A purchasing consortium of public hospitals moves linen and stores by hand cart through basement service corridors.
It seeks tenders for a low, flat-topped autonomous mobile robot (AMR) to carry these loads between stores, lifts and supply rooms.

1. Quantity 200 a year. Price aim: 9,000 euros each, without top modules.
2. Payload 100 kg (1,000 N) on a flat deck, its centre up to 300 mm above the deck and up to 40 mm ahead of or behind the middle. Deck no higher than 300 mm.
3. It parks in a bay 600 mm wide and 720 mm deep, and turns on the spot in a corridor 850 mm wide.
4. Empty mass 55 kg at most.
5. Laden: 1.2 m/s on the level, pulling away at 0.5 m/s2 on 3 degree ramps, and crossing 10 mm sills in either direction.
6. If the power fails or somebody stops it, it halts from 1.2 m/s within 0.6 m on the level, and it holds on the ramp.
7. 24 V supply; four hours on a charge, moving half of that time.
8. Our docks have two sprung contacts, 85 mm apart about a height of 166 mm, plus on top. Hand charging is by a locking three-pole plug with a D-size chassis flange. Exposed contacts must be dead away from the dock.
9. It finds its way unaided and stops for people and carts ahead, astern and beside it. Staff on these routes are trained.
10. Our top modules take four M5 screws on 26 x 78 mm in the middle of the deck, and a 24 V lead whose plug is 25 mm wide.
11. Hospital technicians maintain it with hand tools. Bearings are of standard sizes, the battery can be locked off from outside, and a stranded robot can be pushed away.
12. Dry indoor use, 5 to 40 C, wiped clean.
13. The maker should be an established machine builder with machining, sheet metal, welding and painting, and regular suppliers of castings, mouldings, extrusions, electronics and drives.

# The design

**What a laden robot asks of its wheels**

1. *Load cases.* I allow 46 kg for the robot, so 146 kg gross. Pulling away on the ramp takes 146 x (9.81 x sin 3° + 0.5) = 148 N. With about 27 N of rolling drag that is 175 N. The other cases are a 10 mm sill under any wheel, and a stop from 1.2 m/s with 105 J to absorb.

2. *Drive wheels at mid-length, castors at the corners.* An axle 200 mm behind the middle would swing the front corners through a circle of about 1,100 mm. With the axle in the middle, the deck's corners sweep 747 mm.

3. *Direct-drive hub motors.* On 165 mm tyres, 175 N is 7.2 N m a wheel; the motor gives 8 N m rated and 20 N m peak. 1.2 m/s is 139 rpm, and it reaches 170. The alternative is a smaller motor with a gearbox, but only 57 mm lies between tyre and frame, and the suspension needs 36 mm of that. A geared motor would reach into the battery's room.

**Keeping the driven tyres on the floor**

4. *Rockers, without springs.* On a rigid six-wheeled frame, a castor on a sill lifts the tyres and the drive is lost. Springs lose too: to stop the laden robot with 218 N at a friction of 0.4, the tyres need 545 N on them, and the empty robot weighs only 451 N, so such springs would lift it off its castors. Instead, on each side a front rocker links the hub's axle to the front castor. A rear rocker carries the rear castor and bears on the same axle through a slotted arm and a bronze roller.

5. *Pivot places.* The frame stands on two cross shafts, 120 mm ahead of the axle and 150 mm behind. With the castors trailing, the tyres take 150/270 x 85/205 + 120/270 x 105/255 = 41% of a centred load, and the same astern. That share of 131 kg, plus the hubs' own weight, gives about 620 N. The ramp then needs a friction of 0.28. The front rocker swings 3 degrees nose down, which lets a tyre rise 11 mm above the castors, and 2 degrees nose up.

6. *Rocker pieces.* The rockers are 28 mm aluminium 6061, milled, for mass. One front piece serves both sides, and so does one rear piece. Each shaft is hardened 20 mm bar from the left rocker to the right one, which keeps the wheels parallel. With the load 40 mm behind the middle, a rear castor carries about 28 kg when backing up at a steady speed, against a rating of 75 kg.

**A motor, a brake and six leads on one axle**

7. *Hub.* The stator is keyed to a fixed hollow axle of C45, and the magnets are bonded into a turned aluminium drum. The drum runs on a 6002 bearing outboard and a 6004 inboard. At 350 N on a tyre the 6004 takes 350 x 42/64.5 = 228 N, which is little for it. One end screw clamps the outboard bearing, spacer, brake and stator to the axle's collar. The 6004 floats with 1.5 mm to spare.

8. *Brake.* A permanent-magnet brake of 9 N m closes when its coil loses power. Two give 18/0.0825 = 218 N, against 75 N of pull on the ramp.

**A low deck over a heavy battery**

9. *Frame.* The 24 V, 20 Ah battery lies in a folded 3 mm steel tub, 25 mm above the floor. Two 6 mm bridges cross the tub's ends at 100 mm. Four square posts carry the payload from the deck to the bridges, so little of it reaches the shell.

10. *Shell and deck.* A moulded cover would need a large tool for only 200 a year. With 9,000 euros to aim at, I take a rolled and welded shell of 1.5 mm steel. The deck is 4 mm aluminium, to save mass.

**Seeing out of a steel box**

11. *Scanners.* One stands in a slot round the front, 158 mm up, and sees 231 degrees. The other hangs under the rear bridge and looks out below the shell, 48 mm up. Safety-rated scanners would take a large part of the price, so I use plain ones, whose field outputs go to a safety relay. That is a real compromise, and it can't stand: see point 9 of the check.

**Power that fails towards a stop**

12. *Supply.* The battery feeds a lockable two-pole isolator in the right wall. From there 50 A goes through a contactor to a two-channel servo drive, and 15 A to the power board. The stop button drops the contactor and both safe-torque-off inputs, and the brakes close. Diodes and a 2.2 kilohm bleeder keep the dock strips dead away from the dock.

13. *Leads.* Each motor's six leads leave through the hollow axle. A clip on the rocker and a tie on the frame leave a free loop between them, and only that loop flexes. No lead passes through the electronics tray, so once unplugged it lifts off to reach the battery.

**Making**

- Frame, shell and brackets: mostly laser-cut and bent steel, which needs no press tools; posts, rails and ribs are sawn, and the shell's two cups spun. The bridges' threads are tapped after welding.
- Pivot bosses: turned, welded in, then reamed in line, because welding pulls them out of line.
- Rockers: milled, with the front one's pivot bore and axle seat in one set-up so that they lie parallel.
- Drum and cover: turned, with the seats that must run true cut in one set-up.
- Axles and pivot shafts: turned, then ground on their seats.
- Boards: etched and assembled outside.
- Bought: motors, brakes, encoders, castors, tyres, scanners, computer, router, drive, relays, buttons, battery. Bearings, bushes, rollers, keys and circlips are standard sizes.

**Assembly and service**

1. Weld the frame, ream the bosses, coat it; fit buffers and pivot shafts.
2. Build each hub on the bench. A mandrel in the axle's end keeps the magnets off the stator.
3. Hang the rockers with their castors. Pass each axle through the arm's slot and clamp it in the front rocker.
4. Fit scanners, battery, clamp and power parts, then the finished electronics tray.
5. Lower the fitted shell, plug it in, screw down its four feet, then the deck with nine screws.

For service the deck and shell come off first. A hub then comes out outboard once its leads are freed and two cap screws are undone.

**Check against the brief**

1. Price: not costed. Sheet work and rockers common to both sides serve it; safety-rated scanners will strain it, so it must be costed with them before release.
2. Payload: to be tested. I estimate that all wheels stay down with the load 50 mm off the middle at 300 mm height. About 24 kg on the deck's front edge, or 37 kg on the rear edge, makes the frame lean onto the rockers' stops; how it stands then has to be worked out. Deck height 255 mm: met.
3. Size: met as drawn, 528 x 638.5 mm over the charging strips; turning circle 747 mm. To be checked again with the larger scanners, and with the flank edges, for which the bay leaves (600 - 528)/2 = 36 mm a side.
4. Mass: met by estimate, about 46 kg, though above the 40 kg that I aimed for. The safety-rated scanners and flank edges must keep within the 9 kg left.
5. Speed and ramp: met by calculation, 7.2 N m against 8 rated and 20 peak, with the rolling drag an estimate. Sills: to be tested nose first, reckoned at a friction of 0.7, so slippery floors are still to be worked out; missed astern, where a laden robot needs a run of 0.3 to 0.6 m/s. Its navigation must take that run, up to 0.6²/(2 x 0.5) = 0.36 m at 0.5 m/s2, or turn the robot to cross nose first where there is no room for it; how the load and the castors bear the jolt is to be tested.
6. Stopping: 105/218 = 0.48 m plus the brake's delay, for which 0.1 s is left; to be tested. Holding on the ramp: met, 218 N against 75 N.
7. Four hours: to be tested. 480 Wh allows 120 W on average; the electronics take about 45 W, and the brakes 24 W while they are held open.
8. Dock and plug: met, with strips at 208.5 and 123.5 mm, plus on top, and a three-pole socket on a D-size flange. Dead contacts: to be tested, with the diodes' leakage at 40 C.
9. Finding its way unaided: to be tested, with the new scanners. Seeing: missed in part. The rear castors cast shadows, a patch beside each flank is unseen, and each scanner sees only at its own height, 158 mm in front and 48 mm behind. The scanners are not safety-rated and there is no bumper, so it is not fit to run among people, trained staff included. Both scanners must be safety-rated, and pressure-sensitive edges on the flanks must stop it where they are blind; room for the larger scanners, what they see of a cart, and how slowly it must turn for the edges to stop it before they are squeezed flat, have to be worked out.
10. Modules: met, with four 5.5 mm holes and a 29 mm cable hole, but the deck must come off to fit the nuts and plug in the lead.
11. Service: standard bearings and bushes, and locking off, met. Hand tools: missed for the hubs, where a new bearing needs a warmed seat and the mandrel, and a worn tyre a new drum or rebonding. So technicians get whole hubs as spares with the robots, and send worn ones back, if the consortium agrees. Pushing: missed with a flat battery, because the brake release needs some charge or a charger. A portable pack that feeds the release through the charging socket comes with the robots, for use with the isolator off, or the flat battery would draw on it and could blow the charge fuse.
12. Environment: warmth inside the shell at 40 C is to be tested. The hubs' own heat needs a sum, as their bearing seats stay tight only to 50 C. Wiping clean: missed on a bare deck, whose open holes let drips in and need plugs.
13. Maker: still to be named; the work suits such a builder, as all under Making is machining, sheet metal, welding, painting or bought.

I have yet to put the safety-rated scanners, the flank edges and the deck's plugs into the model that follows. They, the costing and the test of the run at sills hold up its release.

design.py (build123d, millimetres) builds the pieces and their assembly, and ends with product, the parts list, where each made piece names the folder of its shop programs. Its other words: bodies: what moves as one, the first standing still; joins: how the copies of a body hold; joints: a tree, each at 0 in the pose drawn; stops: copies that meet at the end of a range; loops: pins that close a linkage; rolls: how it runs on the floor; cables: drawn only; order: each copy with the way it comes from, and how far; show: about six seconds of the product at work; along: threaded on before the wire is fixed; bends: pressed aside as the other moves; carries: the load of its use; yearly: how many are made in a year; spec: the ratings, loads, sizes and flows of such a product; drives: what moves each axis; tools: tool points with their payload; tolerances: datums, sizes and fits that matter, by piece. Part 1 of 3:

FILE: design.py
"""Heavy-load flat-top AMR: two hub drives, each linked by rockers to a front and a rear castor, under a white steel shell and a black deck.

x points to the robot's right, y forward, z up; the origin lies on the floor under the middle of the drive axle.
"""

import math

from build123d import *


SIDES = (-1, 1)  # left, right
CORNERS = ((-1, -1), (1, -1), (1, 1), (-1, 1))  # rear left, rear right, front right, front left
CLEARANCE = {3: 3.4, 4: 4.5, 5: 5.5, 6: 6.6, 8: 9}  # ISO 273, medium
PITCH = {3: 0.5, 4: 0.7, 5: 0.8, 6: 1, 8: 1.25}
ON = (Align.CENTER, Align.CENTER, Align.MIN)

# Deck
HEIGHT = 255
DECK_W, DECK_L, DECK_R, DECK_T = 528, 628, 90, 4
DECK_Z = HEIGHT - DECK_T
CABLE_HOLE_D, CABLE_HOLE_Y = 29, -96
MODULE_HOLE_D, MODULE_PITCH = 5.5, (26, 78)
POST_X, POST_Y = 150, 151
EDGE_SCREW_X, EDGE_SCREW_Y, REAR_SCREW_X = 252, 301, 121
DECK_HOLES = {5: (5.8, 11.2), 4: (4.6, 9)}  # hole and countersink for ISO 10642: M5 over the posts, M4 round the edge
POSTS = [(sx * POST_X, sy * POST_Y) for sx, sy in CORNERS]
EDGE_SCREWS = [(-REAR_SCREW_X, -EDGE_SCREW_Y), (REAR_SCREW_X, -EDGE_SCREW_Y), (EDGE_SCREW_X, 0), (0, EDGE_SCREW_Y), (-EDGE_SCREW_X, 0)]
DECK_SCREWS = {5: POSTS, 4: EDGE_SCREWS}

# Shell
SHELL_W, SHELL_L, SHELL_R, SHELL_Z = 520, 612, 95, 55
SHEET_T, SHEET_R = 1.5, 1.5  # the shell and its fittings, and their inside bend radius
SHELL_H = DECK_Z - SHELL_Z
WALL_X, WALL_Y, WALL_R = SHELL_W / 2 - SHEET_T, SHELL_L / 2 - SHEET_T, SHELL_R - SHEET_T  # inside faces
CORNER_X, CORNER_Y = SHELL_W / 2 - SHELL_R, SHELL_L / 2 - SHELL_R
WINDOW_Z, WINDOW_H, WINDOW_ARC = 222, 18, 50  # degrees between the centres of its round ends
SLOT_Z, SLOT_H, SLOT_END_Y, SLOT_R = 158, 34, 140, 6  # scanner slot, right round the front
SLOT_BACK_Y, SLOT_BACK_X, SLOT_LAND = 182, 175, 6  # rear wall of the slot
SLOT_WALL = [(-WALL_X + 2, SLOT_END_Y - 4), (-SLOT_BACK_X, SLOT_BACK_Y), (SLOT_BACK_X, SLOT_BACK_Y), (WALL_X - 2, SLOT_END_Y - 4)]
SCANNER_GAP, KEY_HOLE_D = 3, 14  # room round the scanner, and a way for the driver
TAB_L, TAB_W, TAB_T = 40, 16, 4
WALL_RIB, WALL_RIB_Z, SIDE_RIB_L, REAR_RIB_L = (8, 5), 83, 420, 328  # they stiffen the free lower edge against a kick
FOOT_W, FOOT_H, FOOT_L, FOOT_T, FOOT_HOLE_D = 32, 26, 28, 4, 8.5  # the wide hole lets the shell be set to the deck
FOOT_INSET, REAR_FOOT_Y, FRONT_FOOT_X = 20.5, -122, 90  # two feet on the side walls and two on the front wall
FOOT_PATH = [(-FOOT_L, FOOT_T / 2), (-FOOT_T / 2, FOOT_T / 2), (-FOOT_T / 2, FOOT_H)]

# Corner lamps: about the corner's centre, y along the diagonal
LENS_T, LENS_H, LENS_ARC = 2, 28, 76
LAMP_BACK, LAMP_FOOT, LAMP_H, LAMP_WINDOW, LAMP_WINDOW_R = 12, 20, 30, (66, 20), 3
LAMP_Y = (WALL_R - SHEET_T / 2 - LAMP_BACK) / math.sqrt(2)
LAMP_X = (WALL_R - SHEET_T / 2 + LAMP_BACK) / math.sqrt(2)
LAMP_TOE = LAMP_FOOT / math.sqrt(2)
LAMP_PATH = [(-LAMP_X - LAMP_TOE, LAMP_Y - LAMP_TOE), (-LAMP_X, LAMP_Y), (LAMP_X, LAMP_Y), (LAMP_X + LAMP_TOE, LAMP_Y - LAMP_TOE)]
BOARD_T, BOARD_R, BOARD_HOLE_D = 1.6, 3, 3.2
LAMP_BOARD, LAMP_SCREW_X, LAMP_PLUG = (86, 18), 38, (0, -3.5)

# Rear wall: contacts, charge socket and stop button
PANEL_Z, CONTACT_PITCH = 166, 85
CONTACT_Z = (PANEL_Z + CONTACT_PITCH / 2, PANEL_Z - CONTACT_PITCH / 2)  # plus, minus
HOLDER_L, HOLDER_H, HOLDER_OUT, HOLDER_PLAY = 114, 15, 11, 0.3
EAR_L, EAR_T, STUD_X, STUD_HOLE_D, STUD_RECESS = 152, 5, 67, 5, (8, 1.5)  # behind the wall; the recess takes the stud's flange and weld
STRIP_W, STRIP_T, STRIP_X, STRIP_OUT = 10, 1.5, 48.25, 18.5
BOW_R, BOW_ANGLE, STRIP_LEG = 280, 9, 6
RIB_L, POCKET, TERMINAL_HOLE_D = 86, (2.5, 11, 7), 7  # the rib under the bow, and the pockets for the legs
BOW_PEAK = STRIP_OUT - STRIP_T - BOW_R + (BOW_R + STRIP_T / 2) / math.cos(math.radians(BOW_ANGLE))
BOW_END = BOW_PEAK - STRIP_X * math.tan(math.radians(BOW_ANGLE))
STRIP_PATH = [(-STRIP_X, HOLDER_OUT - STRIP_LEG), (-STRIP_X, BOW_END), (0, BOW_PEAK), (STRIP_X, BOW_END), (STRIP_X, HOLDER_OUT - STRIP_LEG)]
STRIP_RADII = (SHEET_R, BOW_R, SHEET_R)
SOCKET_HOLE_D, SOCKET_SCREWS, SOCKET_FLANGE, SOCKET_DEEP = 24, [(-9.5, 12), (9.5, -12)], 4, 33  # D-size chassis flange
NUT_PLATE = (34, 38, 4)  # behind the socket's flange, where no spanner has room
STOP_X, CUP_D, CUP_DEEP, CUP_FLOOR_R, CUP_LIP_R, CUP_RIM_D = 119, 65, 29, 5, 4, 78
STOP_HOLE_D, STOP_HEAD_D, STOP_HEAD_T, STOP_RISE, STOP_TRAVEL, STOP_DEEP = 22.3, 40, 7, 31, 5, 47  # IEC 60947-5-1 panel hole
STOP_NOTCH, STOP_BLOCK_X = (3.2, 24.1), 10.2  # that hole's key notch, its width and the size over it; the pitch of the contact blocks
# The cup's rim lies in a hole of the wall; the seam is welded, ground flush and coated over
CUP_PATH = [(STOP_HOLE_D / 2, -SHEET_T / 2), ((CUP_D + SHEET_T) / 2, -SHEET_T / 2), ((CUP_D + SHEET_T) / 2, CUP_DEEP - SHEET_T / 2), (CUP_RIM_D / 2, CUP_DEEP - SHEET_T / 2)]

# Side walls: push buttons, by their side and height
BUTTON_Y, BUTTON_Z, BUTTON_HOLE_D, BUTTON_TRAVEL, BUTTON_DEEP = -160, (153, 121), 19.2, 2.5, 37
BUTTON_AT = {"power": (-1, BUTTON_Z[0]), "reset": (-1, BUTTON_Z[1]), "release": (1, BUTTON_Z[0])}  # the brake release in the right wall
BUTTON_RIM, GUARD_RIM = 2, 4  # the brake release lies sunk in a guard collar

# Right wall: the battery isolator, in a cup like the stop button's
ISOLATOR_Y, ISOLATOR_Z = -50, 205
ISOLATOR_W, ISOLATOR_DEEP, ISOLATOR_PLATE = 44, 50, (52, 4)
INLET_PITCH, INLET_DROP, OUTLET_Z = 16, 10, {"plus": -19, "minus": -39}  # shrouded plugs: the battery's in its back, the outlets astern
KNOB_D, KNOB_T, KNOB_WING, KNOB_RISE, PADLOCK_D = 40, 5, 10, 30, 7
SPINDLE_D, SPINDLE_CAM, SPINDLE_PLAY = 8, (14, 4), 0.1  # its cam keeps it in the body

# Welded frame
GROUND = 25
TUB_W, TUB_L, TUB_T, TUB_R = 232, 564, 3, 3
BRIDGE_Z, BRIDGE_T = 100, 6
BRIDGE_TOP, TUB_FLOOR = BRIDGE_Z + BRIDGE_T, GROUND + TUB_T
TUB_PATH = [(-(TUB_W - TUB_T) / 2, BRIDGE_Z), (-(TUB_W - TUB_T) / 2, GROUND + TUB_T / 2), ((TUB_W - TUB_T) / 2, GROUND + TUB_T / 2), ((TUB_W - TUB_T) / 2, BRIDGE_Z)]
TUB_WINDOW, TUB_WINDOW_Z, TUB_WINDOW_Y = (60, 32), 66, 60
FLOOR_ENDS, TUB_RIB_Z, TUB_RIB_R = (-126, 168), 54, 10  # beyond the floor the walls run on as ribs under the bridges, above the rear scanner's beam
STAY_Y, STAY_W, STAY_Z, STAY_GRIP, STAY_SLOT = -82, 24, 126, 8, (8, 3)  # a tongue on each wall, to which the motor leads are tied
AXLE_WINDOW, HOOD = (30, 32, 4), (64, 18, 8)  # where each axle passes the wall, and the wall's rise over it: width, height, corner radius
TONGUE_W, BRIDGE_IN, TONGUE_END, BRIDGE_FILLET = 236, 130, 293, 8  # each bridge is narrow between the rockers
EARS_W, EAR_END = 336, 181  # its ears carry the posts
OUTRIGGER = (110, 247, -150, -104)  # from x to x and y to y: the rear bridge's arms, for the shell's feet
BRIDGE_WINDOW, BRIDGE_WINDOW_Y = (170, 36), 194
SERVO_WINDOW, SERVO_WINDOW_Y = (116, 52, 10), -208  # in the rear bridge: air reaches the servo drive's base
BULKHEAD_T, BULKHEAD_INSET, BULKHEAD_CHAMFER, BULKHEAD_HOLE = 2, 6, 6, (88, 62)
BULKHEAD_Y = (FLOOR_ENDS[0] + BULKHEAD_INSET, FLOOR_ENDS[1] - BULKHEAD_INSET)
TUBE, TUBE_T, TUBE_R = 25, 2, 3
POST_CAP_T = 5
POST_L, RAIL_L = DECK_Z - POST_CAP_T - BRIDGE_TOP, 2 * POST_Y - TUBE
GROMMET_HOLE_D, GROMMET_BORE, GROMMET_D, GROMMET_LIP = 30, 24, 37, 2.2

CASTOR_X, CASTOR_Y = 186, 230  # as far out as they can swivel inside the shell's corners
CASTOR_D, CASTOR_W, CASTOR_TRAIL = 75, 25, 25
CASTOR_PLATE, CASTOR_PITCH, CASTOR_T, CASTOR_RACE, CASTOR_RACE_H, CASTOR_HUB = (67, 77), (51.5, 61.5), 2.5, 50, 9, 32
CASTORS = [(sx * CASTOR_X, sy * CASTOR_Y) for sx, sy in CORNERS]

# Rockers: on each side one links the drive wheel to the front castor, and one bears on its axle from the rear castor, so that the tyre takes its share wherever the load stands
WHEEL_D, TRACK = 165, 392
AXLE_Z = WHEEL_D / 2
ROCKER_X, ROCKER_T, PIVOT_Y, PIVOT_Z = 136, 28, 120, 55
REAR_PIVOT_Y, REAR_PIVOT_Z = -150, 75
NOSE_UP, NOSE_DOWN = 2, 3  # degrees of the front rocker: the tyre 7 mm below the castors, or 11 mm above them
ROCKER_BOSS_R, ROCKER_FILLET, BLOCK_HALF, BLOCK_TOP, NOSE_T = 20, 4.5, 25, 20, 20
CAP_T, CAP_GAP, CAP_SCREW_Y, SEAT_W = 12, 0.3, 17.5, 20.04
CARRIER_T, CARRIER_RIM, CARRIER_SCREW_Y = 6, 3, 20
SHAFT_D, SHAFT_L, SHAFT_PLAY, THRUST_PLAY = 20, 313, 0.04, 0.1  # f7
BUSH_D, BUSH_L, BUSH_FLANGE_D, BUSH_WALL = 23, 11.5, 30, 1.5  # ISO 3547
SHIM = (28, 20, 0.5)  # DIN 988; its thickness is chosen at assembly
PIVOT_BOSS_D, PIVOT_BOSS_L, PIVOT_SPIGOT_D, PIVOT_HOLE_D = 34, 16, 26, 26.2
BUFFER_D, BUFFER_T, BUFFER_Y = 25, 5, 168
ARM_W, ARM_T, ARM_GAP, ARM_RIM, ARM_SCREWS, ARM_EDGE = 25, 6, 2, 8, [(-114, 0), (-78, 0)], 12  # the rear rocker's slotted arm, which passes outboard of the front rocker
ROLLER, ROLLER_PLAY, ROLLER_TRAVEL, ROLLER_GAP = (26, 20.04, 15), 0.1, 3, 0.5  # ISO 4379 bush, which rolls in that slot and floats on the axle between the rocker and the hub
CLIP_Y, CLIP_Z, CLIP_PILLAR, CLIP_THREAD = 60, 68, 20, 12  # a P-clip on the front rocker holds the motor leads where they come from the axle
CLIP_BORE, CLIP_W, CLIP_T = 10.2, 10, 1.2

# Hub drive: z runs outboard from the middle of the tyre, x points up
TYRE_W, RIM_D, RIM_LIP, BOND, MAGNET_D, MAGNET_W = 45, 146, (149, 2), 0.05, 130, 27  # the tyre is bonded between the drum's lip and the cover
STATOR_D, STATOR_BORE, STATOR_W, COIL_W = 118, 88, 25, 34
AXLE_D, AXLE_FLATS, AXLE_BORE, COLLAR_D, JOURNAL_D = 20, 17, 12, 26, 15
FLATS_END, FLATS_L = ROCKER_X + ROCKER_T / 2 - TRACK / 2, 39
AXLE_END = FLATS_END - FLATS_L
COLLAR_Z, WEB_Z, BRAKE_Z, JOURNAL_Z, OUTER_Z = (-15, 3), (4, 8), (9, 29), (30.5, 46), (37.5, 46.5)  # the last is the outboard bearing
AXLE_THREAD, AXLE_DRILL = 17, 20  # M6 in its end
AXLE_WASHER_D, AXLE_WASHER_T, AXLE_WASHER_SINK = 19, 5, 13.44  # countersunk for an ISO 10642 M6 head
EXIT_Z, EXIT_D, LEAD_BUSH_L = -6, 14, 6.5  # the leads leave the axle's bore through a bush at each end
MOUTH_DEEP, MOUTH_CHAMFER = 7, 0.3  # the inboard bush's seat
LEAD_PITCH, LEAD_ROWS = 3.1, (0.4, -3)  # the heights of the phases and the signal leads in the bore
KEY_W, KEY_L, KEY_DEEP, KEY_Z = 6, 25, 3.5, 12.5  # its round end lies in the collar, so the stator bears on it for all its width
INNER_BEARING, OUTER_BEARING = (20, 27, 42, 12), (15, 20.4, 32, 9)  # 6004 and 6002: bore, inner ring, outside, width
SEAT_PRESS, JOURNAL_PLAY = 0.02, 0.02  # the outer rings turn under the load, N7, and stay tight to 50 C; the inner rings stand, and slide on, g6
SEAT_BAND, STACK_BAND = (-0.013, 0.012), 0.03  # N7 about the seats as drawn; plus or minus on the turned lengths of the hub's stack
END_FLOAT = 1.5  # from the inboard bearing's inner ring to the collar; the hub's stack strays by 0.7 at most
BORE_GROOVE, BORE_CLIP_T = (33.7, 1.3), 1.2  # DIN 472 for 32
BRAKE_D, BRAKE_GAP, ARMATURE_T, ARMATURE_BORE, ARMATURE_PCD, ARMATURE_HOLE_D = 72, 0.3, 4, 36, 56, 9
LEAF, RIVET_D, RIVET_HEAD = (66, 46, 0.4), 3, (4.4, 1.2)  # the brake's spring ring: outside, bore, thickness
LEAF_Z = BRAKE_Z[1] + BRAKE_GAP + ARMATURE_T
SPACER_D, SPACER_NOSE_D, SPACER_FLANGE, SPACER_RECESS, SPACER_PLAY = 27, 19, 3.5, 1.5, 0.1
DRUM_WALL, DOME_D, DOME_BORE, DOME_Z, BOSS_D, BOSS_BORE, BOSS_Z = 4, 88, 78, 44.5, 40, 28, 48.5
COVER_T, COVER_SPIGOT, COVER_BOSS_D, COVER_LIP, COVER_LIP_D, COVER_PCD, COVER_THREAD, COVER_DRILL = 4, 2, 50, 3, 36, 138, 10, 12.5
ENCODER_RING_D, ENCODER_Y, ENCODER_SCREW_X, ENCODER_GAP = 58, 28, 11, 0.8

# Battery
BATTERY, BATTERY_Y = (165, 190, 110), 0
PAN_H, PAN_T, PAN_PLAY, PAN_INSET = 20, 2, 0.5, 12
BATTERY_Z = TUB_FLOOR + PAN_T
BATTERY_TOP = BATTERY_Z + BATTERY[2]
PAD, PAD_Y, PAD_SQUEEZED = (40, 60, 10), 60, 6.8
CLAMP_W, CLAMP_T, CLAMP_RISER_Y, CLAMP_SCREW_Y, CLAMP_END_Y = 40, 3, 135, 150, 160
CLAMP_FOOT, CLAMP_TOP = BRIDGE_TOP + CLAMP_T / 2, BATTERY_TOP + PAD_SQUEEZED + CLAMP_T / 2
CLAMP_PATH = [(-CLAMP_END_Y, CLAMP_FOOT), (-CLAMP_RISER_Y, CLAMP_FOOT), (-CLAMP_RISER_Y, CLAMP_TOP), (CLAMP_RISER_Y, CLAMP_TOP), (CLAMP_RISER_Y, CLAMP_FOOT), (CLAMP_END_Y, CLAMP_FOOT)]
BATTERY_PLUG, BATTERY_PLUG_AT = (40, 36, 14), (50, ISOLATOR_Y)  # a keyed, shrouded plug on its top, which opens toward the isolator
BATTERY_DATA, BATTERY_DATA_AT = (16, 12, 10), (-66, -52)  # and a small one, which opens to the left

# Scanners: one stands in the front slot, the other hangs under the rear bridge and looks astern and along both flanks below the shell
SCANNER_W, SCANNER_BASE, SCANNER_BEAM, SCANNER_H, SCANNER_PITCH, SCANNER_Y = 50, 28, 39, 62, 40, 266
SCANNER_PLUG_X, SCANNER_PLUG_Z, SCANNER_PLUG_L = 12, 12, 8
RISER_H, RISER_W, RISER_X, RISER_SCREW_X, RISER_END_X = SLOT_Z - SCANNER_BEAM - BRIDGE_TOP, 52, 32, 44, 53
RISER_PATH = [(-RISER_END_X, SHEET_T / 2), (-RISER_X, SHEET_T / 2), (-RISER_X, RISER_H - SHEET_T / 2), (RISER_X, RISER_H - SHEET_T / 2), (RISER_X, SHEET_T / 2), (RISER_END_X, SHEET_T / 2)]

# Power parts on the rear bridge: size, place, and screws from the middle
LUG_T = 4
SERVO, SERVO_AT, SERVO_SCREWS = (130, 90, 31), (0, -222), [(sx * 72, sy * 35) for sx, sy in CORNERS]
FUSE, FUSE_AT, FUSE_SCREWS = (54, 22, 22), (194, -127), [(0, -17), (0, 17)]
FUSE_POLES = {"battery": (18, 0), "drive": (-18, -5), "board": (-18, 5)}
CONTACTOR, CONTACTOR_AT, CONTACTOR_SCREWS, CONTACTOR_POLE_Y = (42, 42, 45), (-96, -222), [(0, -28), (0, 28)], 10
POLE_H = 5  # of every power terminal

# Electronics tray
PILLAR_H, PILLAR_X, PILLAR_Y = 60, 106, 148
TRAY_W, TRAY_Y, TRAY_T, TRAY_LIP = 266, (-165, 158), 2, 14
TRAY_Z = BRIDGE_TOP + PILLAR_H
TRAY_TOP = TRAY_Z + TRAY_T
TRAY_PATH = [(-(TRAY_W - TRAY_T) / 2, TRAY_T - TRAY_LIP), (-(TRAY_W - TRAY_T) / 2, TRAY_T / 2), ((TRAY_W - TRAY_T) / 2, TRAY_T / 2), ((TRAY_W - TRAY_T) / 2, TRAY_T - TRAY_LIP)]
PILLARS = [(sx * PILLAR_X, sy * PILLAR_Y) for sx, sy in CORNERS]
CLINCH, STANDOFF_HOLE_D, STANDOFF_H = {3: (4.2, 6.3, 1.5), 4: (5.4, 7.9, 2)}, 4.2, 8  # clinch nuts: hole, body, height
BOARD_Z = TRAY_Z + STANDOFF_H
COMPUTER, COMPUTER_AT, COMPUTER_SCREWS = (150, 96, 45), (-32, 84), [(sx * 82, sy * 34) for sx, sy in CORNERS]
COMPUTER_PORTS, PORT_Z = {"front scanner": -68, "rear scanner": -54, "controller": -25, "supply": 25, "router": 60}, 20
ROUTER, ROUTER_AT, ROUTER_SCREWS, ROUTER_PORT_X, AERIAL_SOCKET_Y = (52, 64, 28), (94, 88), [(0, -39), (0, 39)], 16, 12
RELAY, RELAY_AT, RELAY_SCREWS = (90, 45, 42), (-66, -115), [(-52, 0), (52, 0)]
RELAY_TERMINALS = {"reset": (-36, -12), "contactor": (-18, -12), "servo": (0, -12), "encoders": (18, -12), "stop": (36, -12),
                   "rear scanner": (-36, 12), "front scanner": (-18, 12), "controller": (0, 12), "supply": (18, 12)}
POWER_BOARD, POWER_AT, BOARD_INSET, POWER_PROPS = (150, 100), (76, -65), 5, [(0, 24), (9, -32)]  # it lies lengthwise, clear of what falls through the deck's hole
POWER_PLUGS = {"battery": (52, -40), "socket": (24.5, -40), "dock": (-8, -40), "button": (-25, -42), "stop": (-35, -42), "release": (-45, -42), "relay": (-57, -42),
               "servo": (-69, -29), "module": (-66, -9), "controller": (-44, 42), "computer": (-18, 42), "router": (44, 42)}
POWER_TERMINALS, TERMINAL_H = ("battery", "dock", "socket", "module", "computer"), 11  # 12 A terminals; the others are small keyed plugs
CONTROL_BOARD, CONTROL_AT = (90, 70), (-74, -45)
CONTROL_PLUGS = {"supply": (24, 28), "computer": (0, 28), "servo": (26, -28), "battery": (12, -28), "relay": (-38, -17),
                 "lamp 1": (-22, -28), "lamp 2": (-6, -28), "lamp 3": (-38, 14), "lamp 4": (-38, -2)}

# Aerials, outside the steel: a puck on the floor of the scanner slot, below the beam, and a clear film behind the rear right lens
AERIAL, AERIAL_AT, AERIAL_SPIGOT, AERIAL_HOLE_D = (40, 10), (58, 275), (10, 3), 10.5  # the hole passes the lead's SMA plug, 9.2 across its corners
FILM_ARC, FILM_H, FILM_T = 24, 6, 0.3


def about(centre, offsets):
    return [(centre[0] + x, centre[1] + y) for x, y in offsets]


def grid(pitch):
    return [(sx * pitch[0] / 2, sy * pitch[1] / 2) for sx, sy in CORNERS]


def board_holes(size):
    return grid((size[0] - 2 * BOARD_INSET, size[1] - 2 * BOARD_INSET))


def power_spot(x, y):
    """Where a point of the power board lies on the tray."""
    return (POWER_AT[0] - y, POWER_AT[1] + x)


CASTOR_BOLTS = [p for castor in CASTORS for p in about(castor, grid(CASTOR_PITCH))]
CARRIER_SCREWS = [(sx * ROCKER_X, sy * CASTOR_Y + end * CARRIER_SCREW_Y) for sx, sy in CORNERS for end in SIDES]
FOOT_SCREWS = [(side * x, y) for x, y in ((WALL_X - FOOT_INSET, REAR_FOOT_Y), (FRONT_FOOT_X, WALL_Y - FOOT_INSET)) for side in SIDES]
CLAMP_SCREWS = [(0, side * CLAMP_SCREW_Y) for side in SIDES]
RISER_SCREWS = [(side * RISER_SCREW_X, end * SCANNER_Y) for end in (1, -1) for side in SIDES]
SCANNER_SCREWS = grid((SCANNER_PITCH, SCANNER_PITCH))
POWER_SCREWS = about(SERVO_AT, SERVO_SCREWS) + about(FUSE_AT, FUSE_SCREWS) + about(CONTACTOR_AT, CONTACTOR_SCREWS)
TRAY_NUTS = about(COMPUTER_AT, COMPUTER_SCREWS) + about(ROUTER_AT, ROUTER_SCREWS) + about(RELAY_AT, RELAY_SCREWS)
POWER_HOLES = board_holes(POWER_BOARD) + POWER_PROPS
CONTROL_HOLES, LAMP_HOLES = board_holes(CONTROL_BOARD), [(side * LAMP_SCREW_X, 0) for side in SIDES]
TRAY_STANDOFFS = [power_spot(*p) for p in POWER_HOLES] + about(CONTROL_AT, CONTROL_HOLES)


def bridge_threads(end):
    """The tapped holes of the front (1) or rear (-1) bridge, by thread size."""
    every = {6: FOOT_SCREWS + PILLARS, 5: CLAMP_SCREWS + RISER_SCREWS, 4: POWER_SCREWS}
    return {d: here for d, places in every.items() if (here := [p for p in places if p[1] * end > 0])}


def arcs(corners, radii):
    """Rounds the corners of a path: for each arc its start, middle and end, each with the heading there."""
    points, found = [Vector(p) for p in corners], []
    for before, corner, after, radius in zip(points, points[1:], points[2:], radii):
        into, out = (corner - before).normalized(), (after - corner).normalized()
        half = math.radians(into.get_angle(out)) / 2
        middle = corner + (out - into).normalized() * radius * (1 / math.cos(half) - 1)
        found.append([(corner - into * radius * math.tan(half), into), (middle, (into + out).normalized()), (corner + out * radius * math.tan(half), out)])
    return found


def bent(path, thickness, radii):
    """The section of a bent sheet, from the corners of its middle line and its inside radii."""
    radii = radii if isinstance(radii, tuple) else (radii,) * len(path)
    bends = arcs(path, [r + thickness / 2 for r in radii])
    stations = [(Vector(path[0]), bends[0][0][1]), *(station for bend in bends for station in bend), (Vector(path[-1]), bends[-1][-1][1])]
    faces = [[p + Vector(-way.Y, way.X) * side * thickness / 2 for p, way in stations] for side in SIDES]
    edges = [Edge.make_line(faces[0][k], faces[1][k]) for k in (0, -1)]
    for face in faces:
        edges += [Edge.make_line(*face[k:k + 2]) for k in range(0, len(face), 3)]
        edges += [Edge.make_three_point_arc(*face[k:k + 3]) for k in range(1, len(face) - 1, 3)]
    return Face(Wire.combine(edges)[0])


# ---------------------------------------------------------------- deck and shell


def make_deck():
    with BuildPart() as deck:
        with BuildSketch():
            RectangleRounded(DECK_W, DECK_L, DECK_R)
            with Locations((0, CABLE_HOLE_Y)):
                Circle(CABLE_HOLE_D / 2, mode=Mode.SUBTRACT)
            with GridLocations(*MODULE_PITCH, 2, 2):
                Circle(MODULE_HOLE_D / 2, mode=Mode.SUBTRACT)
        extrude(amount=DECK_T)
        for d, (hole, sink) in DECK_HOLES.items():
            with Locations(*[(x, y, DECK_T) for x, y in DECK_SCREWS[d]]):
                CounterSinkHole(hole / 2, sink / 2, counter_sink_angle=90)
    return deck.part


def corner(k, z=0):
    """The centre of a rounded corner of the shell, with y along the diagonal."""
    sx, sy = CORNERS[k]
    return Location((sx * CORNER_X, sy * CORNER_Y, z), (0, 0, 135 + 90 * k))


def make_window_cutter():
    """A round-ended band that lies along a corner of the shell."""
    with BuildPart() as band:
        with BuildSketch(Plane.YZ.rotated((0, 0, -WINDOW_ARC / 2))):
            with Locations((SHELL_R, 0)):
                Rectangle(8, WINDOW_H)
        revolve(axis=Axis.Z, revolution_arc=WINDOW_ARC)
        for side in SIDES:
            with BuildSketch(Plane.ZX.rotated((0, 0, side * WINDOW_ARC / 2)).offset(SHELL_R - 4)):
                Circle(WINDOW_H / 2)
            extrude(amount=8)
    return band.part


def make_shell():
    cutter = make_window_cutter()
    with BuildPart() as shell:  # one strip, rolled round; its butt seam in the middle of the front is welded and ground flush
        with BuildSketch(Plane.XY.offset(SHELL_Z)):
            RectangleRounded(SHELL_W, SHELL_L, SHELL_R)
            RectangleRounded(2 * WALL_X, 2 * WALL_Y, WALL_R, mode=Mode.SUBTRACT)
        extrude(amount=SHELL_H)
        with Locations(*[corner(k, WINDOW_Z) for k in range(4)]):
            add(cutter, mode=Mode.SUBTRACT)
        with BuildSketch(Plane.YZ):
            with Locations((SLOT_END_Y, SLOT_Z)):
                RectangleRounded(SHELL_L / 2, SLOT_H, SLOT_R, align=(Align.MIN, Align.CENTER))
        extrude(amount=SHELL_W, both=True, mode=Mode.SUBTRACT)
        with BuildSketch(Plane.XZ.offset(WALL_Y)):
            with Locations(*[(0, z) for z in CONTACT_Z]):
                Rectangle(HOLDER_L + 2 * HOLDER_PLAY, HOLDER_H + 2 * HOLDER_PLAY)
            with Locations((0, PANEL_Z)):
                Circle(SOCKET_HOLE_D / 2)
                with Locations(*SOCKET_SCREWS):
                    Circle(CLEARANCE[3] / 2)
            with Locations((STOP_X, PANEL_Z)):
                Circle(CUP_RIM_D / 2)
        extrude(amount=SHEET_T, mode=Mode.SUBTRACT)
        for side, z in BUTTON_AT.values():
            with BuildSketch(Plane.YZ.offset(side * WALL_X)):
                with Locations((BUTTON_Y, z)):
                    Circle(BUTTON_HOLE_D / 2)
            extrude(amount=side * SHEET_T, mode=Mode.SUBTRACT)
        with BuildSketch(Plane.YZ.offset(WALL_X)):
            with Locations((ISOLATOR_Y, ISOLATOR_Z)):
                Circle(CUP_RIM_D / 2)
        extrude(amount=SHEET_T, mode=Mode.SUBTRACT)
    return shell.part


def make_stop_cup():
    with BuildPart() as cup:
        with BuildSketch(Plane.XZ):
            add(bent(CUP_PATH, SHEET_T, (CUP_FLOOR_R, CUP_LIP_R - SHEET_T)))
        revolve(axis=Axis.Z)
        with BuildSketch():
            Rectangle(STOP_NOTCH[1] - STOP_HOLE_D / 2, STOP_NOTCH[0], align=(Align.MIN, Align.CENTER))
        extrude(amount=-SHEET_T, mode=Mode.SUBTRACT)
    return cup.part


def make_slot_plate():
    """Floor and roof of the scanner slot."""
    back = [(x, y - SLOT_LAND) for x, y in SLOT_WALL]
    with BuildPart() as plate:
        with BuildSketch():
            RectangleRounded(2 * WALL_X, 2 * WALL_Y, WALL_R)
            Polygon((-SHELL_W, back[0][1]), *back, (SHELL_W, back[0][1]), (SHELL_W, SHELL_L), (-SHELL_W, SHELL_L), align=None, mode=Mode.INTERSECT)
            with Locations((0, SCANNER_Y)):
                RectangleRounded(SCANNER_W + 2 * SCANNER_GAP, SCANNER_W + 2 * SCANNER_GAP, 6, mode=Mode.SUBTRACT)
            with Locations(*FOOT_SCREWS[2:]):
                Circle(KEY_HOLE_D / 2, mode=Mode.SUBTRACT)
            with Locations(AERIAL_AT):
                Circle(AERIAL_HOLE_D / 2, mode=Mode.SUBTRACT)
        extrude(amount=SHEET_T)
    return plate.part


def make_slot_wall():
    with BuildPart() as wall:
        with BuildSketch():
            add(bent(SLOT_WALL, SHEET_T, SHEET_R))
        extrude(amount=SLOT_H, dir=(0, 0, 1))
    return wall.part


def make_deck_tab(inset):
    """Its long edge, y = 0, is welded to the wall."""
    with BuildPart() as tab:
        with BuildSketch() as flat:
            Rectangle(TAB_L, TAB_W, align=(Align.CENTER, Align.MAX))
            fillet(flat.vertices().group_by(Axis.Y)[0], 5)
            with Locations((0, -inset)):
                Circle(4 / 2, mode=Mode.SUBTRACT)  # M4
        extrude(amount=TAB_T)
    return tab.part


def make_end_tab():
    return make_deck_tab(WALL_Y - EDGE_SCREW_Y)


def make_side_tab():
    return make_deck_tab(WALL_X - EDGE_SCREW_X)


def make_wall_rib(length):
    with BuildPart() as rib:
        with BuildSketch(Plane.YZ):
            Rectangle(*WALL_RIB)
        extrude(amount=length / 2, both=True)
    return rib.part


def make_side_rib():
    return make_wall_rib(SIDE_RIB_L)


def make_rear_rib():
    return make_wall_rib(REAR_RIB_L)


def make_shell_foot():
    with BuildPart() as foot:
        with BuildSketch(Plane.XZ):
            add(bent(FOOT_PATH, FOOT_T, FOOT_T))
        extrude(amount=FOOT_W / 2, both=True)
        with Locations((-FOOT_INSET, 0, FOOT_T)):
            Hole(FOOT_HOLE_D / 2)
    return foot.part


def make_lens():
    with BuildPart() as lens:
        with BuildSketch(Plane.YZ.rotated((0, 0, -LENS_ARC / 2))):
            with Locations((WALL_R - LENS_T / 2, 0)):
                Rectangle(LENS_T, LENS_H)
        revolve(axis=Axis.Z, revolution_arc=LENS_ARC)
    return lens.part


def make_lamp_bracket():
    with BuildPart() as bracket:
        with BuildSketch():
            add(bent(LAMP_PATH, SHEET_T, SHEET_R))
        extrude(amount=LAMP_H / 2, both=True)
        with BuildSketch(Plane.XZ):
            RectangleRounded(*LAMP_WINDOW, LAMP_WINDOW_R)
            with GridLocations(2 * LAMP_SCREW_X, 0, 2, 1):
                Circle(CLINCH[3][0] / 2)
        extrude(amount=-SHELL_R, mode=Mode.SUBTRACT)
    return bracket.part


def make_contact_holder():
    """z points out of the wall's outer face."""
    with BuildPart() as holder:
        with Locations((0, 0, -SHEET_T - EAR_T)):
            Box(EAR_L, HOLDER_H, EAR_T, align=ON)
            Box(HOLDER_L, HOLDER_H, EAR_T + SHEET_T + HOLDER_OUT, align=ON)
        with BuildSketch(Plane.XZ):  # the rib that backs the bowed strip
            with Locations((0, STRIP_OUT - STRIP_T - BOW_R)):
                Circle(BOW_R)
            Rectangle(RIB_L, STRIP_OUT, align=(Align.CENTER, Align.MIN), mode=Mode.INTERSECT)
        extrude(amount=STRIP_W / 2, both=True)
        with BuildSketch(Plane.XY.offset(HOLDER_OUT)):
            with GridLocations(2 * STRIP_X, 0, 2, 1):
                SlotOverall(POCKET[1], POCKET[0], rotation=90)
        extrude(amount=-POCKET[2], mode=Mode.SUBTRACT)
        Hole(TERMINAL_HOLE_D / 2)
        with Locations(*[(side * STUD_X, 0, -SHEET_T) for side in SIDES]):
            CounterBoreHole(STUD_HOLE_D / 2, STUD_RECESS[0] / 2, STUD_RECESS[1])
    return holder.part


def make_socket_plate():
    with BuildPart() as plate:
        with BuildSketch():
            RectangleRounded(*NUT_PLATE[:2], 4)
            Circle(SOCKET_HOLE_D / 2, mode=Mode.SUBTRACT)
            with Locations(*SOCKET_SCREWS):
                Circle(3 / 2, mode=Mode.SUBTRACT)  # M3
        extrude(amount=NUT_PLATE[2])
    return plate.part


def make_charging_strip():
    with BuildPart() as strip:
        with BuildSketch(Plane.XZ):
            add(bent(STRIP_PATH, STRIP_T, STRIP_RADII))
        extrude(amount=STRIP_W / 2, both=True)
    return strip.part


# ---------------------------------------------------------------- frame


def swung_z(y, z, degrees):
    """The height of a point that is turned about the rockers' pivot, nose up."""
    return PIVOT_Z + (y - PIVOT_Y) * math.sin(math.radians(degrees)) + (z - PIVOT_Z) * math.cos(math.radians(degrees))


AXLE_STOP_Z = swung_z(-math.sqrt(AXLE_D**2 - AXLE_FLATS**2) / 2, AXLE_Z + AXLE_FLATS / 2, -NOSE_DOWN)  # the axle's flat meets the window's top


def tub_wall():
    """What rises over a wall's upper edge, and what is cut out of the wall, in y and z."""
    with BuildSketch() as rises:
        with Locations((STAY_Y, BRIDGE_Z)):
            Rectangle(STAY_W, STAY_Z + STAY_GRIP / 2 - BRIDGE_Z, align=(Align.CENTER, Align.MIN))
        with Locations((0, BRIDGE_Z)):
            RectangleRounded(HOOD[0], 2 * HOOD[1], HOOD[2])
    with BuildSketch() as holes:
        with Locations(*[(end * TUB_WINDOW_Y, TUB_WINDOW_Z) for end in SIDES]):
            SlotOverall(*TUB_WINDOW)
        with Locations((STAY_Y, STAY_Z - (STAY_GRIP + STAY_SLOT[1]) / 2)):
            SlotOverall(*STAY_SLOT)
        with Locations((0, AXLE_STOP_Z)):
            RectangleRounded(*AXLE_WINDOW, align=(Align.CENTER, Align.MAX))
        with Locations((PIVOT_Y, PIVOT_Z), (REAR_PIVOT_Y, REAR_PIVOT_Z)):
            Circle(PIVOT_HOLE_D / 2)
    return rises.sketch, holes.sketch


def tub_ends(width):
    """What is cut away beyond the floor's ends, with y along the tub."""
    with BuildSketch() as ends:
        with Locations(*[(0, y + end * TUB_L / 4) for y, end in zip(FLOOR_ENDS, SIDES)]):
            RectangleRounded(width, TUB_L / 2, TUB_RIB_R)
    return ends.sketch


def make_tub():
    (rises, holes), ends = tub_wall(), tub_ends(2 * TUB_RIB_Z)
    with BuildPart() as tub:
        with BuildSketch(Plane.XZ):
            add(bent(TUB_PATH, TUB_T, TUB_R))
        extrude(amount=TUB_L / 2, both=True)
        with BuildSketch(*[Plane.YZ.offset(side * (TUB_W - TUB_T) / 2) for side in SIDES]):
            add(rises)
        extrude(amount=TUB_T / 2, both=True)
        with BuildSketch(Plane.YZ):
            add(holes)
        extrude(amount=TUB_W, both=True, mode=Mode.SUBTRACT)
        with BuildSketch(Plane.ZY):
            add(ends)
        extrude(amount=TUB_W, both=True, mode=Mode.SUBTRACT)
    return tub.part


def make_bulkhead():
    with BuildPart() as bulkhead:
        with BuildSketch() as flat:
            with Locations((0, TUB_FLOOR)):
                Rectangle(TUB_W - 2 * TUB_T, BRIDGE_Z - TUB_FLOOR, align=(Align.CENTER, Align.MIN))
            chamfer(flat.vertices().group_by(Axis.Y)[0], BULKHEAD_CHAMFER)
            with Locations(*[(side * BULKHEAD_HOLE[0], BULKHEAD_HOLE[1]) for side in SIDES]):
                Circle(GROMMET_HOLE_D / 2, mode=Mode.SUBTRACT)
        extrude(amount=BULKHEAD_T)
    return bulkhead.part


def bridge_holes(end):
    """The post vents and threads of the front (1) or rear (-1) bridge."""
    with BuildSketch() as holes:
        with Locations(*[p for p in POSTS if p[1] * end > 0]):
            Circle(4)
        for d, places in bridge_threads(end).items():
            with Locations(*places):
                Circle(d / 2)
    return holes.sketch


def bridge_outline(end):
    """The tongue and the ears of the front (1) or rear (-1) bridge."""
    with BuildSketch() as outline:
        for width, out in ((TONGUE_W, TONGUE_END), (EARS_W, EAR_END)):
            with Locations((0, end * (BRIDGE_IN + out) / 2)):
                Rectangle(width, out - BRIDGE_IN)
    return outline.sketch


def make_front_bridge():
    outline, holes = bridge_outline(1), bridge_holes(1)
    with BuildPart() as bridge:
        with BuildSketch() as flat:
            add(outline)
            fillet(flat.vertices(), BRIDGE_FILLET)
            with Locations((0, BRIDGE_WINDOW_Y)):
                SlotOverall(*BRIDGE_WINDOW, mode=Mode.SUBTRACT)
            add(holes, mode=Mode.SUBTRACT)
        extrude(amount=BRIDGE_T)
    return bridge.part


def make_rear_bridge():
    outline, holes, (inner, outer, rear, front) = bridge_outline(-1), bridge_holes(-1), OUTRIGGER
    with BuildPart() as bridge:
        with BuildSketch() as flat:
            add(outline)
            with Locations(*[(side * (inner + outer) / 2, (rear + front) / 2) for side in SIDES]):
                Rectangle(outer - inner, front - rear)
            fillet(flat.vertices(), BRIDGE_FILLET)
            with Locations((0, SERVO_WINDOW_Y)):
                RectangleRounded(*SERVO_WINDOW, mode=Mode.SUBTRACT)
            add(holes, mode=Mode.SUBTRACT)
        extrude(amount=BRIDGE_T)
    return bridge.part


def tube_section():
    with BuildSketch() as section:
        RectangleRounded(TUBE, TUBE, TUBE_R)
        RectangleRounded(TUBE - 2 * TUBE_T, TUBE - 2 * TUBE_T, TUBE_R - TUBE_T, mode=Mode.SUBTRACT)
    return section.sketch


def make_post():
    section = tube_section()
    with BuildPart() as post:
        extrude(section, amount=POST_L)
    return post.part


def make_post_cap():
    with BuildPart() as cap:
        with BuildSketch():
            RectangleRounded(TUBE, TUBE, TUBE_R)
            Circle(5 / 2, mode=Mode.SUBTRACT)  # M5
        extrude(amount=POST_CAP_T)
    return cap.part


def make_deck_rail():
    section = Plane.XZ * tube_section()
    with BuildPart() as rail:
        extrude(section, amount=RAIL_L / 2, both=True)
    return rail.part


def make_battery_pan():
    """Four lips that keep the battery in its place."""
    with BuildPart() as pan:
        for plane, across, along in ((Plane.XZ, *BATTERY[:2]), (Plane.YZ, *BATTERY[1::-1])):
            with BuildSketch(plane):
                add(bent(pan_path(across), PAN_T, PAN_T))
            extrude(amount=along / 2 - PAN_INSET, both=True)
    return pan.part


def pan_path(across):
    half = across / 2 + PAN_PLAY + PAN_T / 2
    return [(-half, PAN_H), (-half, PAN_T / 2), (half, PAN_T / 2), (half, PAN_H)]


def make_battery_clamp():
    with BuildPart() as clamp:
        with BuildSketch(Plane.YZ):
            add(bent(CLAMP_PATH, CLAMP_T, CLAMP_T))
        extrude(amount=CLAMP_W / 2, both=True)
        with Locations(*[(x, y, BRIDGE_TOP) for x, y in CLAMP_SCREWS]):
            Hole(CLEARANCE[5] / 2)
    return clamp.part


def make_battery_pad():
    with BuildPart() as pad:  # the clamp squeezes it by 32%, or 26% once it has bowed by 0.6 mm
        with BuildSketch():
            RectangleRounded(*PAD[:2], 3)
        extrude(amount=PAD[2])
    return pad.part


def make_scanner_riser():
    with BuildPart() as riser:
        with BuildSketch(Plane.XZ):
            add(bent(RISER_PATH, SHEET_T, SHEET_R))
        extrude(amount=RISER_W / 2, both=True)
        with GridLocations(SCANNER_PITCH, SCANNER_PITCH, 2, 2):
            Hole(CLEARANCE[3] / 2)
        with GridLocations(2 * RISER_SCREW_X, 0, 2, 1):
            Hole(CLEARANCE[5] / 2)
    return riser.part


TRAY_HOLES = {CLEARANCE[6]: PILLARS, CLINCH[4][0]: TRAY_NUTS, STANDOFF_HOLE_D: TRAY_STANDOFFS}


def make_electronics_tray():
    with BuildPart() as tray:
        with BuildSketch(Plane.XZ.offset(-TRAY_Y[0])):
            add(bent(TRAY_PATH, TRAY_T, TRAY_T))
        extrude(amount=TRAY_Y[1] - TRAY_Y[0], dir=(0, 1, 0))
        for d, places in TRAY_HOLES.items():
            with Locations(*places):
                Hole(d / 2)
    return tray.part


def make_board(size, holes):
    with BuildPart() as board:
        with BuildSketch():
            RectangleRounded(*size, BOARD_R)
            with Locations(*holes):
                Circle(BOARD_HOLE_D / 2, mode=Mode.SUBTRACT)
        extrude(amount=BOARD_T)
    return board.part


def make_power_board():
    return make_board(POWER_BOARD, POWER_HOLES)


def make_controller_board():
    return make_board(CONTROL_BOARD, CONTROL_HOLES)


def make_lamp_board():
    return make_board(LAMP_BOARD, LAMP_HOLES)


# ---------------------------------------------------------------- rockers

# A rocker's outline has x forward and y up about the axle
PIVOT, REAR_PIVOT, CLIP = (PIVOT_Y, PIVOT_Z - AXLE_Z), (REAR_PIVOT_Y, REAR_PIVOT_Z - AXLE_Z), (CLIP_Y, CLIP_Z - AXLE_Z)
SPLIT = CAP_GAP - AXLE_FLATS / 2  # its face toward the cap
ROCKER_BACK = swung_z(BUFFER_Y + BUFFER_D / 2, BRIDGE_Z - BUFFER_T, -NOSE_UP) - AXLE_Z  # its face under the buffer
NOSE_TOP, NOSE_END = BRIDGE_Z - AXLE_Z, CASTOR_Y + CARRIER_SCREW_Y + 13
BACK_X, RAMP_X, BELLY_X = 45, (184, 192), (29, 200)
ARM_ROOT, ARM_SEAT_END = ARM_SCREWS[0][0] - ARM_EDGE, ARM_SCREWS[1][0] + ARM_EDGE
ARM_SLOT = (ROLLER[0] + 2 * ROLLER_TRAVEL, ROLLER[0] + ROLLER_PLAY)


def boss_point(pivot, degrees):
    return (pivot[0] + ROCKER_BOSS_R * math.cos(math.radians(degrees)), pivot[1] + ROCKER_BOSS_R * math.sin(math.radians(degrees)))


def boss_tangent(pivot, point, side):
    """Where a line from the point touches the boss."""
    toward = math.atan2(point[1] - pivot[1], point[0] - pivot[0])
    return boss_point(pivot, math.degrees(toward + side * math.acos(ROCKER_BOSS_R / math.dist(point, pivot))))


def rocker_nose(end, back):
    """From the belly round the castor carrier's seat to the back, of the front (1) or rear (-1) rocker."""
    return [(end * x, y) for x, y in ((BELLY_X[1], NOSE_TOP - NOSE_T), (NOSE_END, NOSE_TOP - NOSE_T), (NOSE_END, NOSE_TOP), (RAMP_X[1], NOSE_TOP), (RAMP_X[0], back))]


def round_the_boss(pivot, corners, sharp=()):
    """An outline through the corners, anticlockwise, which closes under the boss."""
    boss = [boss_tangent(pivot, corners[-1], 1), boss_point(pivot, -90), boss_tangent(pivot, corners[0], -1)]
    with BuildSketch() as outline:
        with BuildLine():
            ThreePointArc(*boss)
            Polyline(boss[2], *corners, boss[0])
        make_face()
        fillet([v for v in outline.vertices() if any(math.dist((v.X, v.Y), p) < 0.01 for p in corners if p not in sharp)], ROCKER_FILLET)
    return outline.sketch


def rocker_outline():
    back = [(BACK_X, ROCKER_BACK), (BLOCK_HALF, BLOCK_TOP), (-BLOCK_HALF, BLOCK_TOP)]
    seat = [(-BLOCK_HALF, SPLIT), (-SEAT_W / 2, SPLIT), (-SEAT_W / 2, AXLE_FLATS / 2), (SEAT_W / 2, AXLE_FLATS / 2), (SEAT_W / 2, SPLIT), (BELLY_X[0], SPLIT)]
    return round_the_boss(PIVOT, [*rocker_nose(1, ROCKER_BACK), *back, *seat], sharp=[*seat[:2], seat[4]])


def rear_rocker_outline():
    return round_the_boss(REAR_PIVOT, [(ARM_SEAT_END, -ARM_W / 2), (ARM_SEAT_END, ARM_W / 2), *rocker_nose(-1, ARM_W / 2)[::-1]])


def make_rocker_blank(outline, pivot, end):
    """What both rockers have: the bushes' seat, and the threads for the castor carrier."""
    with BuildPart() as blank:
        with BuildSketch():
            add(outline)
            with Locations(pivot):
                Circle(BUSH_D / 2, mode=Mode.SUBTRACT)  # H7
        extrude(amount=ROCKER_T / 2, both=True)
        chamfer(rims(blank, BUSH_D), BUSH_WALL)
        with BuildSketch(Plane.XZ):
            with Locations((end * CASTOR_Y, 0)):
                with GridLocations(2 * CARRIER_SCREW_Y, 0, 2, 1):
                    Circle(8 / 2)  # M8
        extrude(amount=2 * BLOCK_TOP, both=True, mode=Mode.SUBTRACT)
    return blank.part


def make_rocker():
    blank = make_rocker_blank(rocker_outline(), PIVOT, 1)
    with BuildPart() as rocker:  # the bore and the axle's seat are cut in one set-up, so the axle lies parallel to the pivot shaft
        add(blank)
        with BuildSketch(Plane.XZ):
            with GridLocations(2 * CAP_SCREW_Y, 0, 2, 1):
                Circle(6 / 2)  # M6
        extrude(amount=2 * BLOCK_TOP, both=True, mode=Mode.SUBTRACT)
        with Locations(CLIP):
            Hole(4.2 / 2)
        with Locations(*[Plane((*CLIP, side * ROCKER_T / 2), z_dir=(0, 0, -side)) for side in SIDES]):
            Cylinder(5 / 2, CLIP_THREAD, align=ON, mode=Mode.SUBTRACT)  # M5 in both faces, as it serves left and right
    return rocker.part

def make_rear_rocker():
    blank = make_rocker_blank(rear_rocker_outline(), REAR_PIVOT, -1)
    with BuildPart() as rocker:
        add(blank)
        with Locations(*ARM_SCREWS):
            Hole(8 / 2)  # M8
    return rocker.part


def make_slotted_arm(stock=0):
    """It hands the rear rocker's load to the roller on the axle. stock: what the laser leaves on the slot for the mill."""
    with BuildPart() as arm:
        with BuildSketch() as flat:
            Rectangle(-ARM_ROOT, ARM_W, align=(Align.MAX, Align.CENTER))
            SlotOverall(ARM_SLOT[0] + 2 * ARM_RIM, ARM_SLOT[1] + 2 * ARM_RIM)
            fillet(flat.vertices().filter_by(lambda v: abs(v.Y) < ARM_W / 2 + 0.01 and v.X < 0), ARM_RIM)
            SlotOverall(ARM_SLOT[0] - 2 * stock, ARM_SLOT[1] - 2 * stock, mode=Mode.SUBTRACT)
            with Locations(*ARM_SCREWS):
                Circle(CLEARANCE[8] / 2, mode=Mode.SUBTRACT)
        extrude(amount=ARM_T)
    return arm.part


def make_arm_spacer():
    with BuildPart() as spacer:
        with BuildSketch():
            with Locations(((ARM_ROOT + ARM_SEAT_END) / 2, 0)):
                RectangleRounded(ARM_SEAT_END - ARM_ROOT, ARM_W, ARM_RIM)
            with Locations(*ARM_SCREWS):
                Circle(CLEARANCE[8] / 2, mode=Mode.SUBTRACT)
        extrude(amount=ARM_GAP)
    return spacer.part


def make_axle_cap():
    with BuildPart() as cap:
        with BuildSketch():
            RectangleRounded(ROCKER_T, 2 * BLOCK_HALF, 3)
            with GridLocations(0, 2 * CAP_SCREW_Y, 1, 2):
                Circle(CLEARANCE[6] / 2, mode=Mode.SUBTRACT)
        extrude(amount=CAP_T)
    return cap.part


def make_castor_carrier():
    """About the castor's swivel, with x outboard."""
    reach, edge = CASTOR_X - ROCKER_X, CASTOR_PLATE[0] / 2 + CARRIER_RIM
    with BuildPart() as carrier:
        with BuildSketch():
            with Locations((edge, 0)):
                RectangleRounded(edge + reach + ROCKER_T / 2, CASTOR_PLATE[1] + 2 * CARRIER_RIM, 6, align=(Align.MAX, Align.CENTER))
            with Locations(*grid(CASTOR_PITCH), *[(-reach, end * CARRIER_SCREW_Y) for end in SIDES]):
                Circle(CLEARANCE[8] / 2, mode=Mode.SUBTRACT)
        extrude(amount=CARRIER_T)
    return carrier.part


def turned(profile):
    """A half section from (diameter, z) points."""
    return Face(Wire.make_polygon([(d / 2, 0, z) for d, z in profile]))


SHIM_X = ROCKER_X + ROCKER_T / 2 + BUSH_WALL + THRUST_PLAY
SHAFT_GROOVE, SHAFT_GROOVE_Z = (19, 1.3), SHIM_X + SHIM[2]  # DIN 471 for 20


def make_pivot_shaft():
    """A left and a right rocker swing on it, which keeps the wheels parallel."""
    d, outer = SHAFT_D - SHAFT_PLAY, SHAFT_GROOVE_Z + SHAFT_GROOVE[1]
    half = [(d, SHAFT_GROOVE_Z), (SHAFT_GROOVE[0], SHAFT_GROOVE_Z), (SHAFT_GROOVE[0], outer), (d, outer), (d, SHAFT_L / 2 - 1), (d - 2, SHAFT_L / 2), (0, SHAFT_L / 2)]
    with BuildPart() as shaft:
        revolve(turned([(d, -z) for d, z in half[::-1]] + half), Axis.Z)
    return shaft.part


PIVOT_SPIGOT_L = ROCKER_X - ROCKER_T / 2 - BUSH_WALL - THRUST_PLAY - (TUB_W / 2 - TUB_T)
PIVOT_BOSS_PROFILE = [(PIVOT_SPIGOT_D - 1, PIVOT_SPIGOT_L), (PIVOT_SPIGOT_D, PIVOT_SPIGOT_L - 0.5), (PIVOT_SPIGOT_D, 0), (PIVOT_BOSS_D, 0), (PIVOT_BOSS_D, -PIVOT_BOSS_L)]


def make_pivot_boss():
    """Its shoulder, z = 0, lies inside the tub's wall; its spigot is the rocker's thrust face; x points to the set screw."""
    with BuildPart() as boss:
        revolve(turned([*PIVOT_BOSS_PROFILE, (SHAFT_D, -PIVOT_BOSS_L), (SHAFT_D, PIVOT_SPIGOT_L)]), Axis.Z)  # H7, reamed in line after welding
        chamfer(rims(boss, SHAFT_D), 0.5)
        with BuildSketch(Plane.YZ):
            with Locations((0, -PIVOT_BOSS_L / 2)):
                Circle(6 / 2)  # M6
        extrude(amount=PIVOT_BOSS_D, mode=Mode.SUBTRACT)
    return boss.part


def rims(builder, d):
    return builder.edges().filter_by(GeomType.CIRCLE).filter_by(lambda e: abs(e.radius - d / 2) < 0.005)


def make_ring(outside, bore, height, broken=0):
    """broken: the diameter whose two edges are chamfered."""
    with BuildPart() as ring:
        Cylinder(outside / 2, height, align=ON)
        Hole(bore / 2)
        if broken:
            chamfer(rims(ring, broken), 0.4)
    return ring.part


def make_rubber_buffer():
    with BuildPart() as buffer:
        Cylinder(BUFFER_D / 2, BUFFER_T, align=ON)
    return buffer.part


# ---------------------------------------------------------------- hub drive

AXLE_BORE_L = EXIT_Z + 5 - AXLE_END
INNER_SEAT, OUTER_SEAT = AXLE_D - JOURNAL_PLAY, JOURNAL_D - JOURNAL_PLAY
AXLE_PROFILE = [(AXLE_D - 1, AXLE_END), (INNER_SEAT, AXLE_END + 0.5), (INNER_SEAT, COLLAR_Z[0]), (COLLAR_D, COLLAR_Z[0]), (COLLAR_D, COLLAR_Z[1]), (INNER_SEAT, COLLAR_Z[1]),
                (INNER_SEAT, JOURNAL_Z[0] - 0.5), (AXLE_D - 1, JOURNAL_Z[0]), (OUTER_SEAT, JOURNAL_Z[0]), (OUTER_SEAT, JOURNAL_Z[1] - 0.5), (JOURNAL_D - 1, JOURNAL_Z[1])]


def make_axle():
    """The screw in its end clamps the outboard bearing, spacer, shim, brake and stator to the collar; the inboard bearing floats."""
    with BuildPart() as axle:
        revolve(turned([(0, AXLE_END), *AXLE_PROFILE, (0, JOURNAL_Z[1])]), Axis.Z)
        with Locations((0, 0, JOURNAL_Z[1])):
            Hole(6 / 2, AXLE_THREAD)  # M6
            Hole(5 / 2, AXLE_DRILL)
        with Locations((0, 0, AXLE_END)):
            Cylinder(AXLE_BORE / 2, AXLE_BORE_L, align=ON, mode=Mode.SUBTRACT)
            Cylinder(EXIT_D / 2, MOUTH_DEEP, align=ON, mode=Mode.SUBTRACT)
            Cone(EXIT_D / 2 + MOUTH_CHAMFER, EXIT_D / 2, MOUTH_CHAMFER, align=ON, mode=Mode.SUBTRACT)
            with GridLocations(AXLE_FLATS + 4, 0, 2, 1):
                Box(4, AXLE_D, FLATS_L, align=ON, mode=Mode.SUBTRACT)
        with Locations((0, 0, AXLE_END + AXLE_BORE_L)):
            Cone(AXLE_BORE / 2, 0, 0.3 * AXLE_BORE, align=ON, mode=Mode.SUBTRACT)  # the drill's point
        with BuildSketch(Plane.YZ):
            with Locations((0, EXIT_Z)):
                Circle(EXIT_D / 2)
        extrude(amount=COLLAR_D, mode=Mode.SUBTRACT)
        with BuildSketch(Plane.YZ.offset(KEY_DEEP - AXLE_D / 2)):  # DIN 6885
            with Locations((0, KEY_Z)):
                SlotOverall(KEY_L, KEY_W, rotation=90)
        extrude(amount=-COLLAR_D / 2, mode=Mode.SUBTRACT)
    return axle.part


SPACER_Z = BRAKE_Z[1] + SHIM[2]
SPACER_L = OUTER_Z[0] - SPACER_Z
SPACER_OUTSIDE = [(SPACER_NOSE_D, SPACER_L), (SPACER_NOSE_D, SPACER_FLANGE), (SPACER_D, SPACER_FLANGE), (SPACER_D, 0)]
SPACER_INSIDE = [(AXLE_D + 1, 0), (AXLE_D + 1, SPACER_RECESS), (JOURNAL_D + 1, SPACER_RECESS), (JOURNAL_D + SPACER_PLAY, SPACER_RECESS + 0.45), (JOURNAL_D + SPACER_PLAY, SPACER_L)]


def make_brake_spacer():
    """It stands on the brake's own face, with a shim that sets the air gap."""
    with BuildPart() as spacer:
        revolve(turned(SPACER_OUTSIDE + SPACER_INSIDE), Axis.Z)
    return spacer.part


AXLE_WASHER_OUTSIDE = [(AXLE_WASHER_D - 1, AXLE_WASHER_T), (AXLE_WASHER_D, AXLE_WASHER_T - 0.5), (AXLE_WASHER_D, 0)]


def make_axle_washer():
    """It stands clear of the axle's end, and carries the screw's whole pull out to the bearing's inner ring."""
    with BuildPart() as washer:
        revolve(turned([(0, AXLE_WASHER_T), *AXLE_WASHER_OUTSIDE, (0, 0)]), Axis.Z)
        with Locations((0, 0, AXLE_WASHER_T)):
            CounterSinkHole(CLEARANCE[6] / 2, AXLE_WASHER_SINK / 2, counter_sink_angle=90)
    return washer.part


RIM_Z, DRUM_SEAT, COVER_SEAT = TYRE_W / 2, OUTER_BEARING[2] - SEAT_PRESS, INNER_BEARING[2] - SEAT_PRESS
FACE_Z, FLOOR_Z = RIM_Z + RIM_LIP[1], LEAF_Z + LEAF[2]  # the drum's side, and the face inside its dome
DRUM_OUTSIDE = [(BOSS_D - 2, BOSS_Z), (BOSS_D, BOSS_Z - 1), (BOSS_D, DOME_Z), (DOME_D - 4, DOME_Z), (DOME_D, DOME_Z - 2), (DOME_D, FACE_Z + 2), (DOME_D + 4, FACE_Z),
                (RIM_LIP[0] - 1, FACE_Z), (RIM_LIP[0], FACE_Z - 0.5), (RIM_LIP[0], RIM_Z), (RIM_D, RIM_Z), (RIM_D, -RIM_Z + 0.5), (RIM_D - 1, -RIM_Z)]
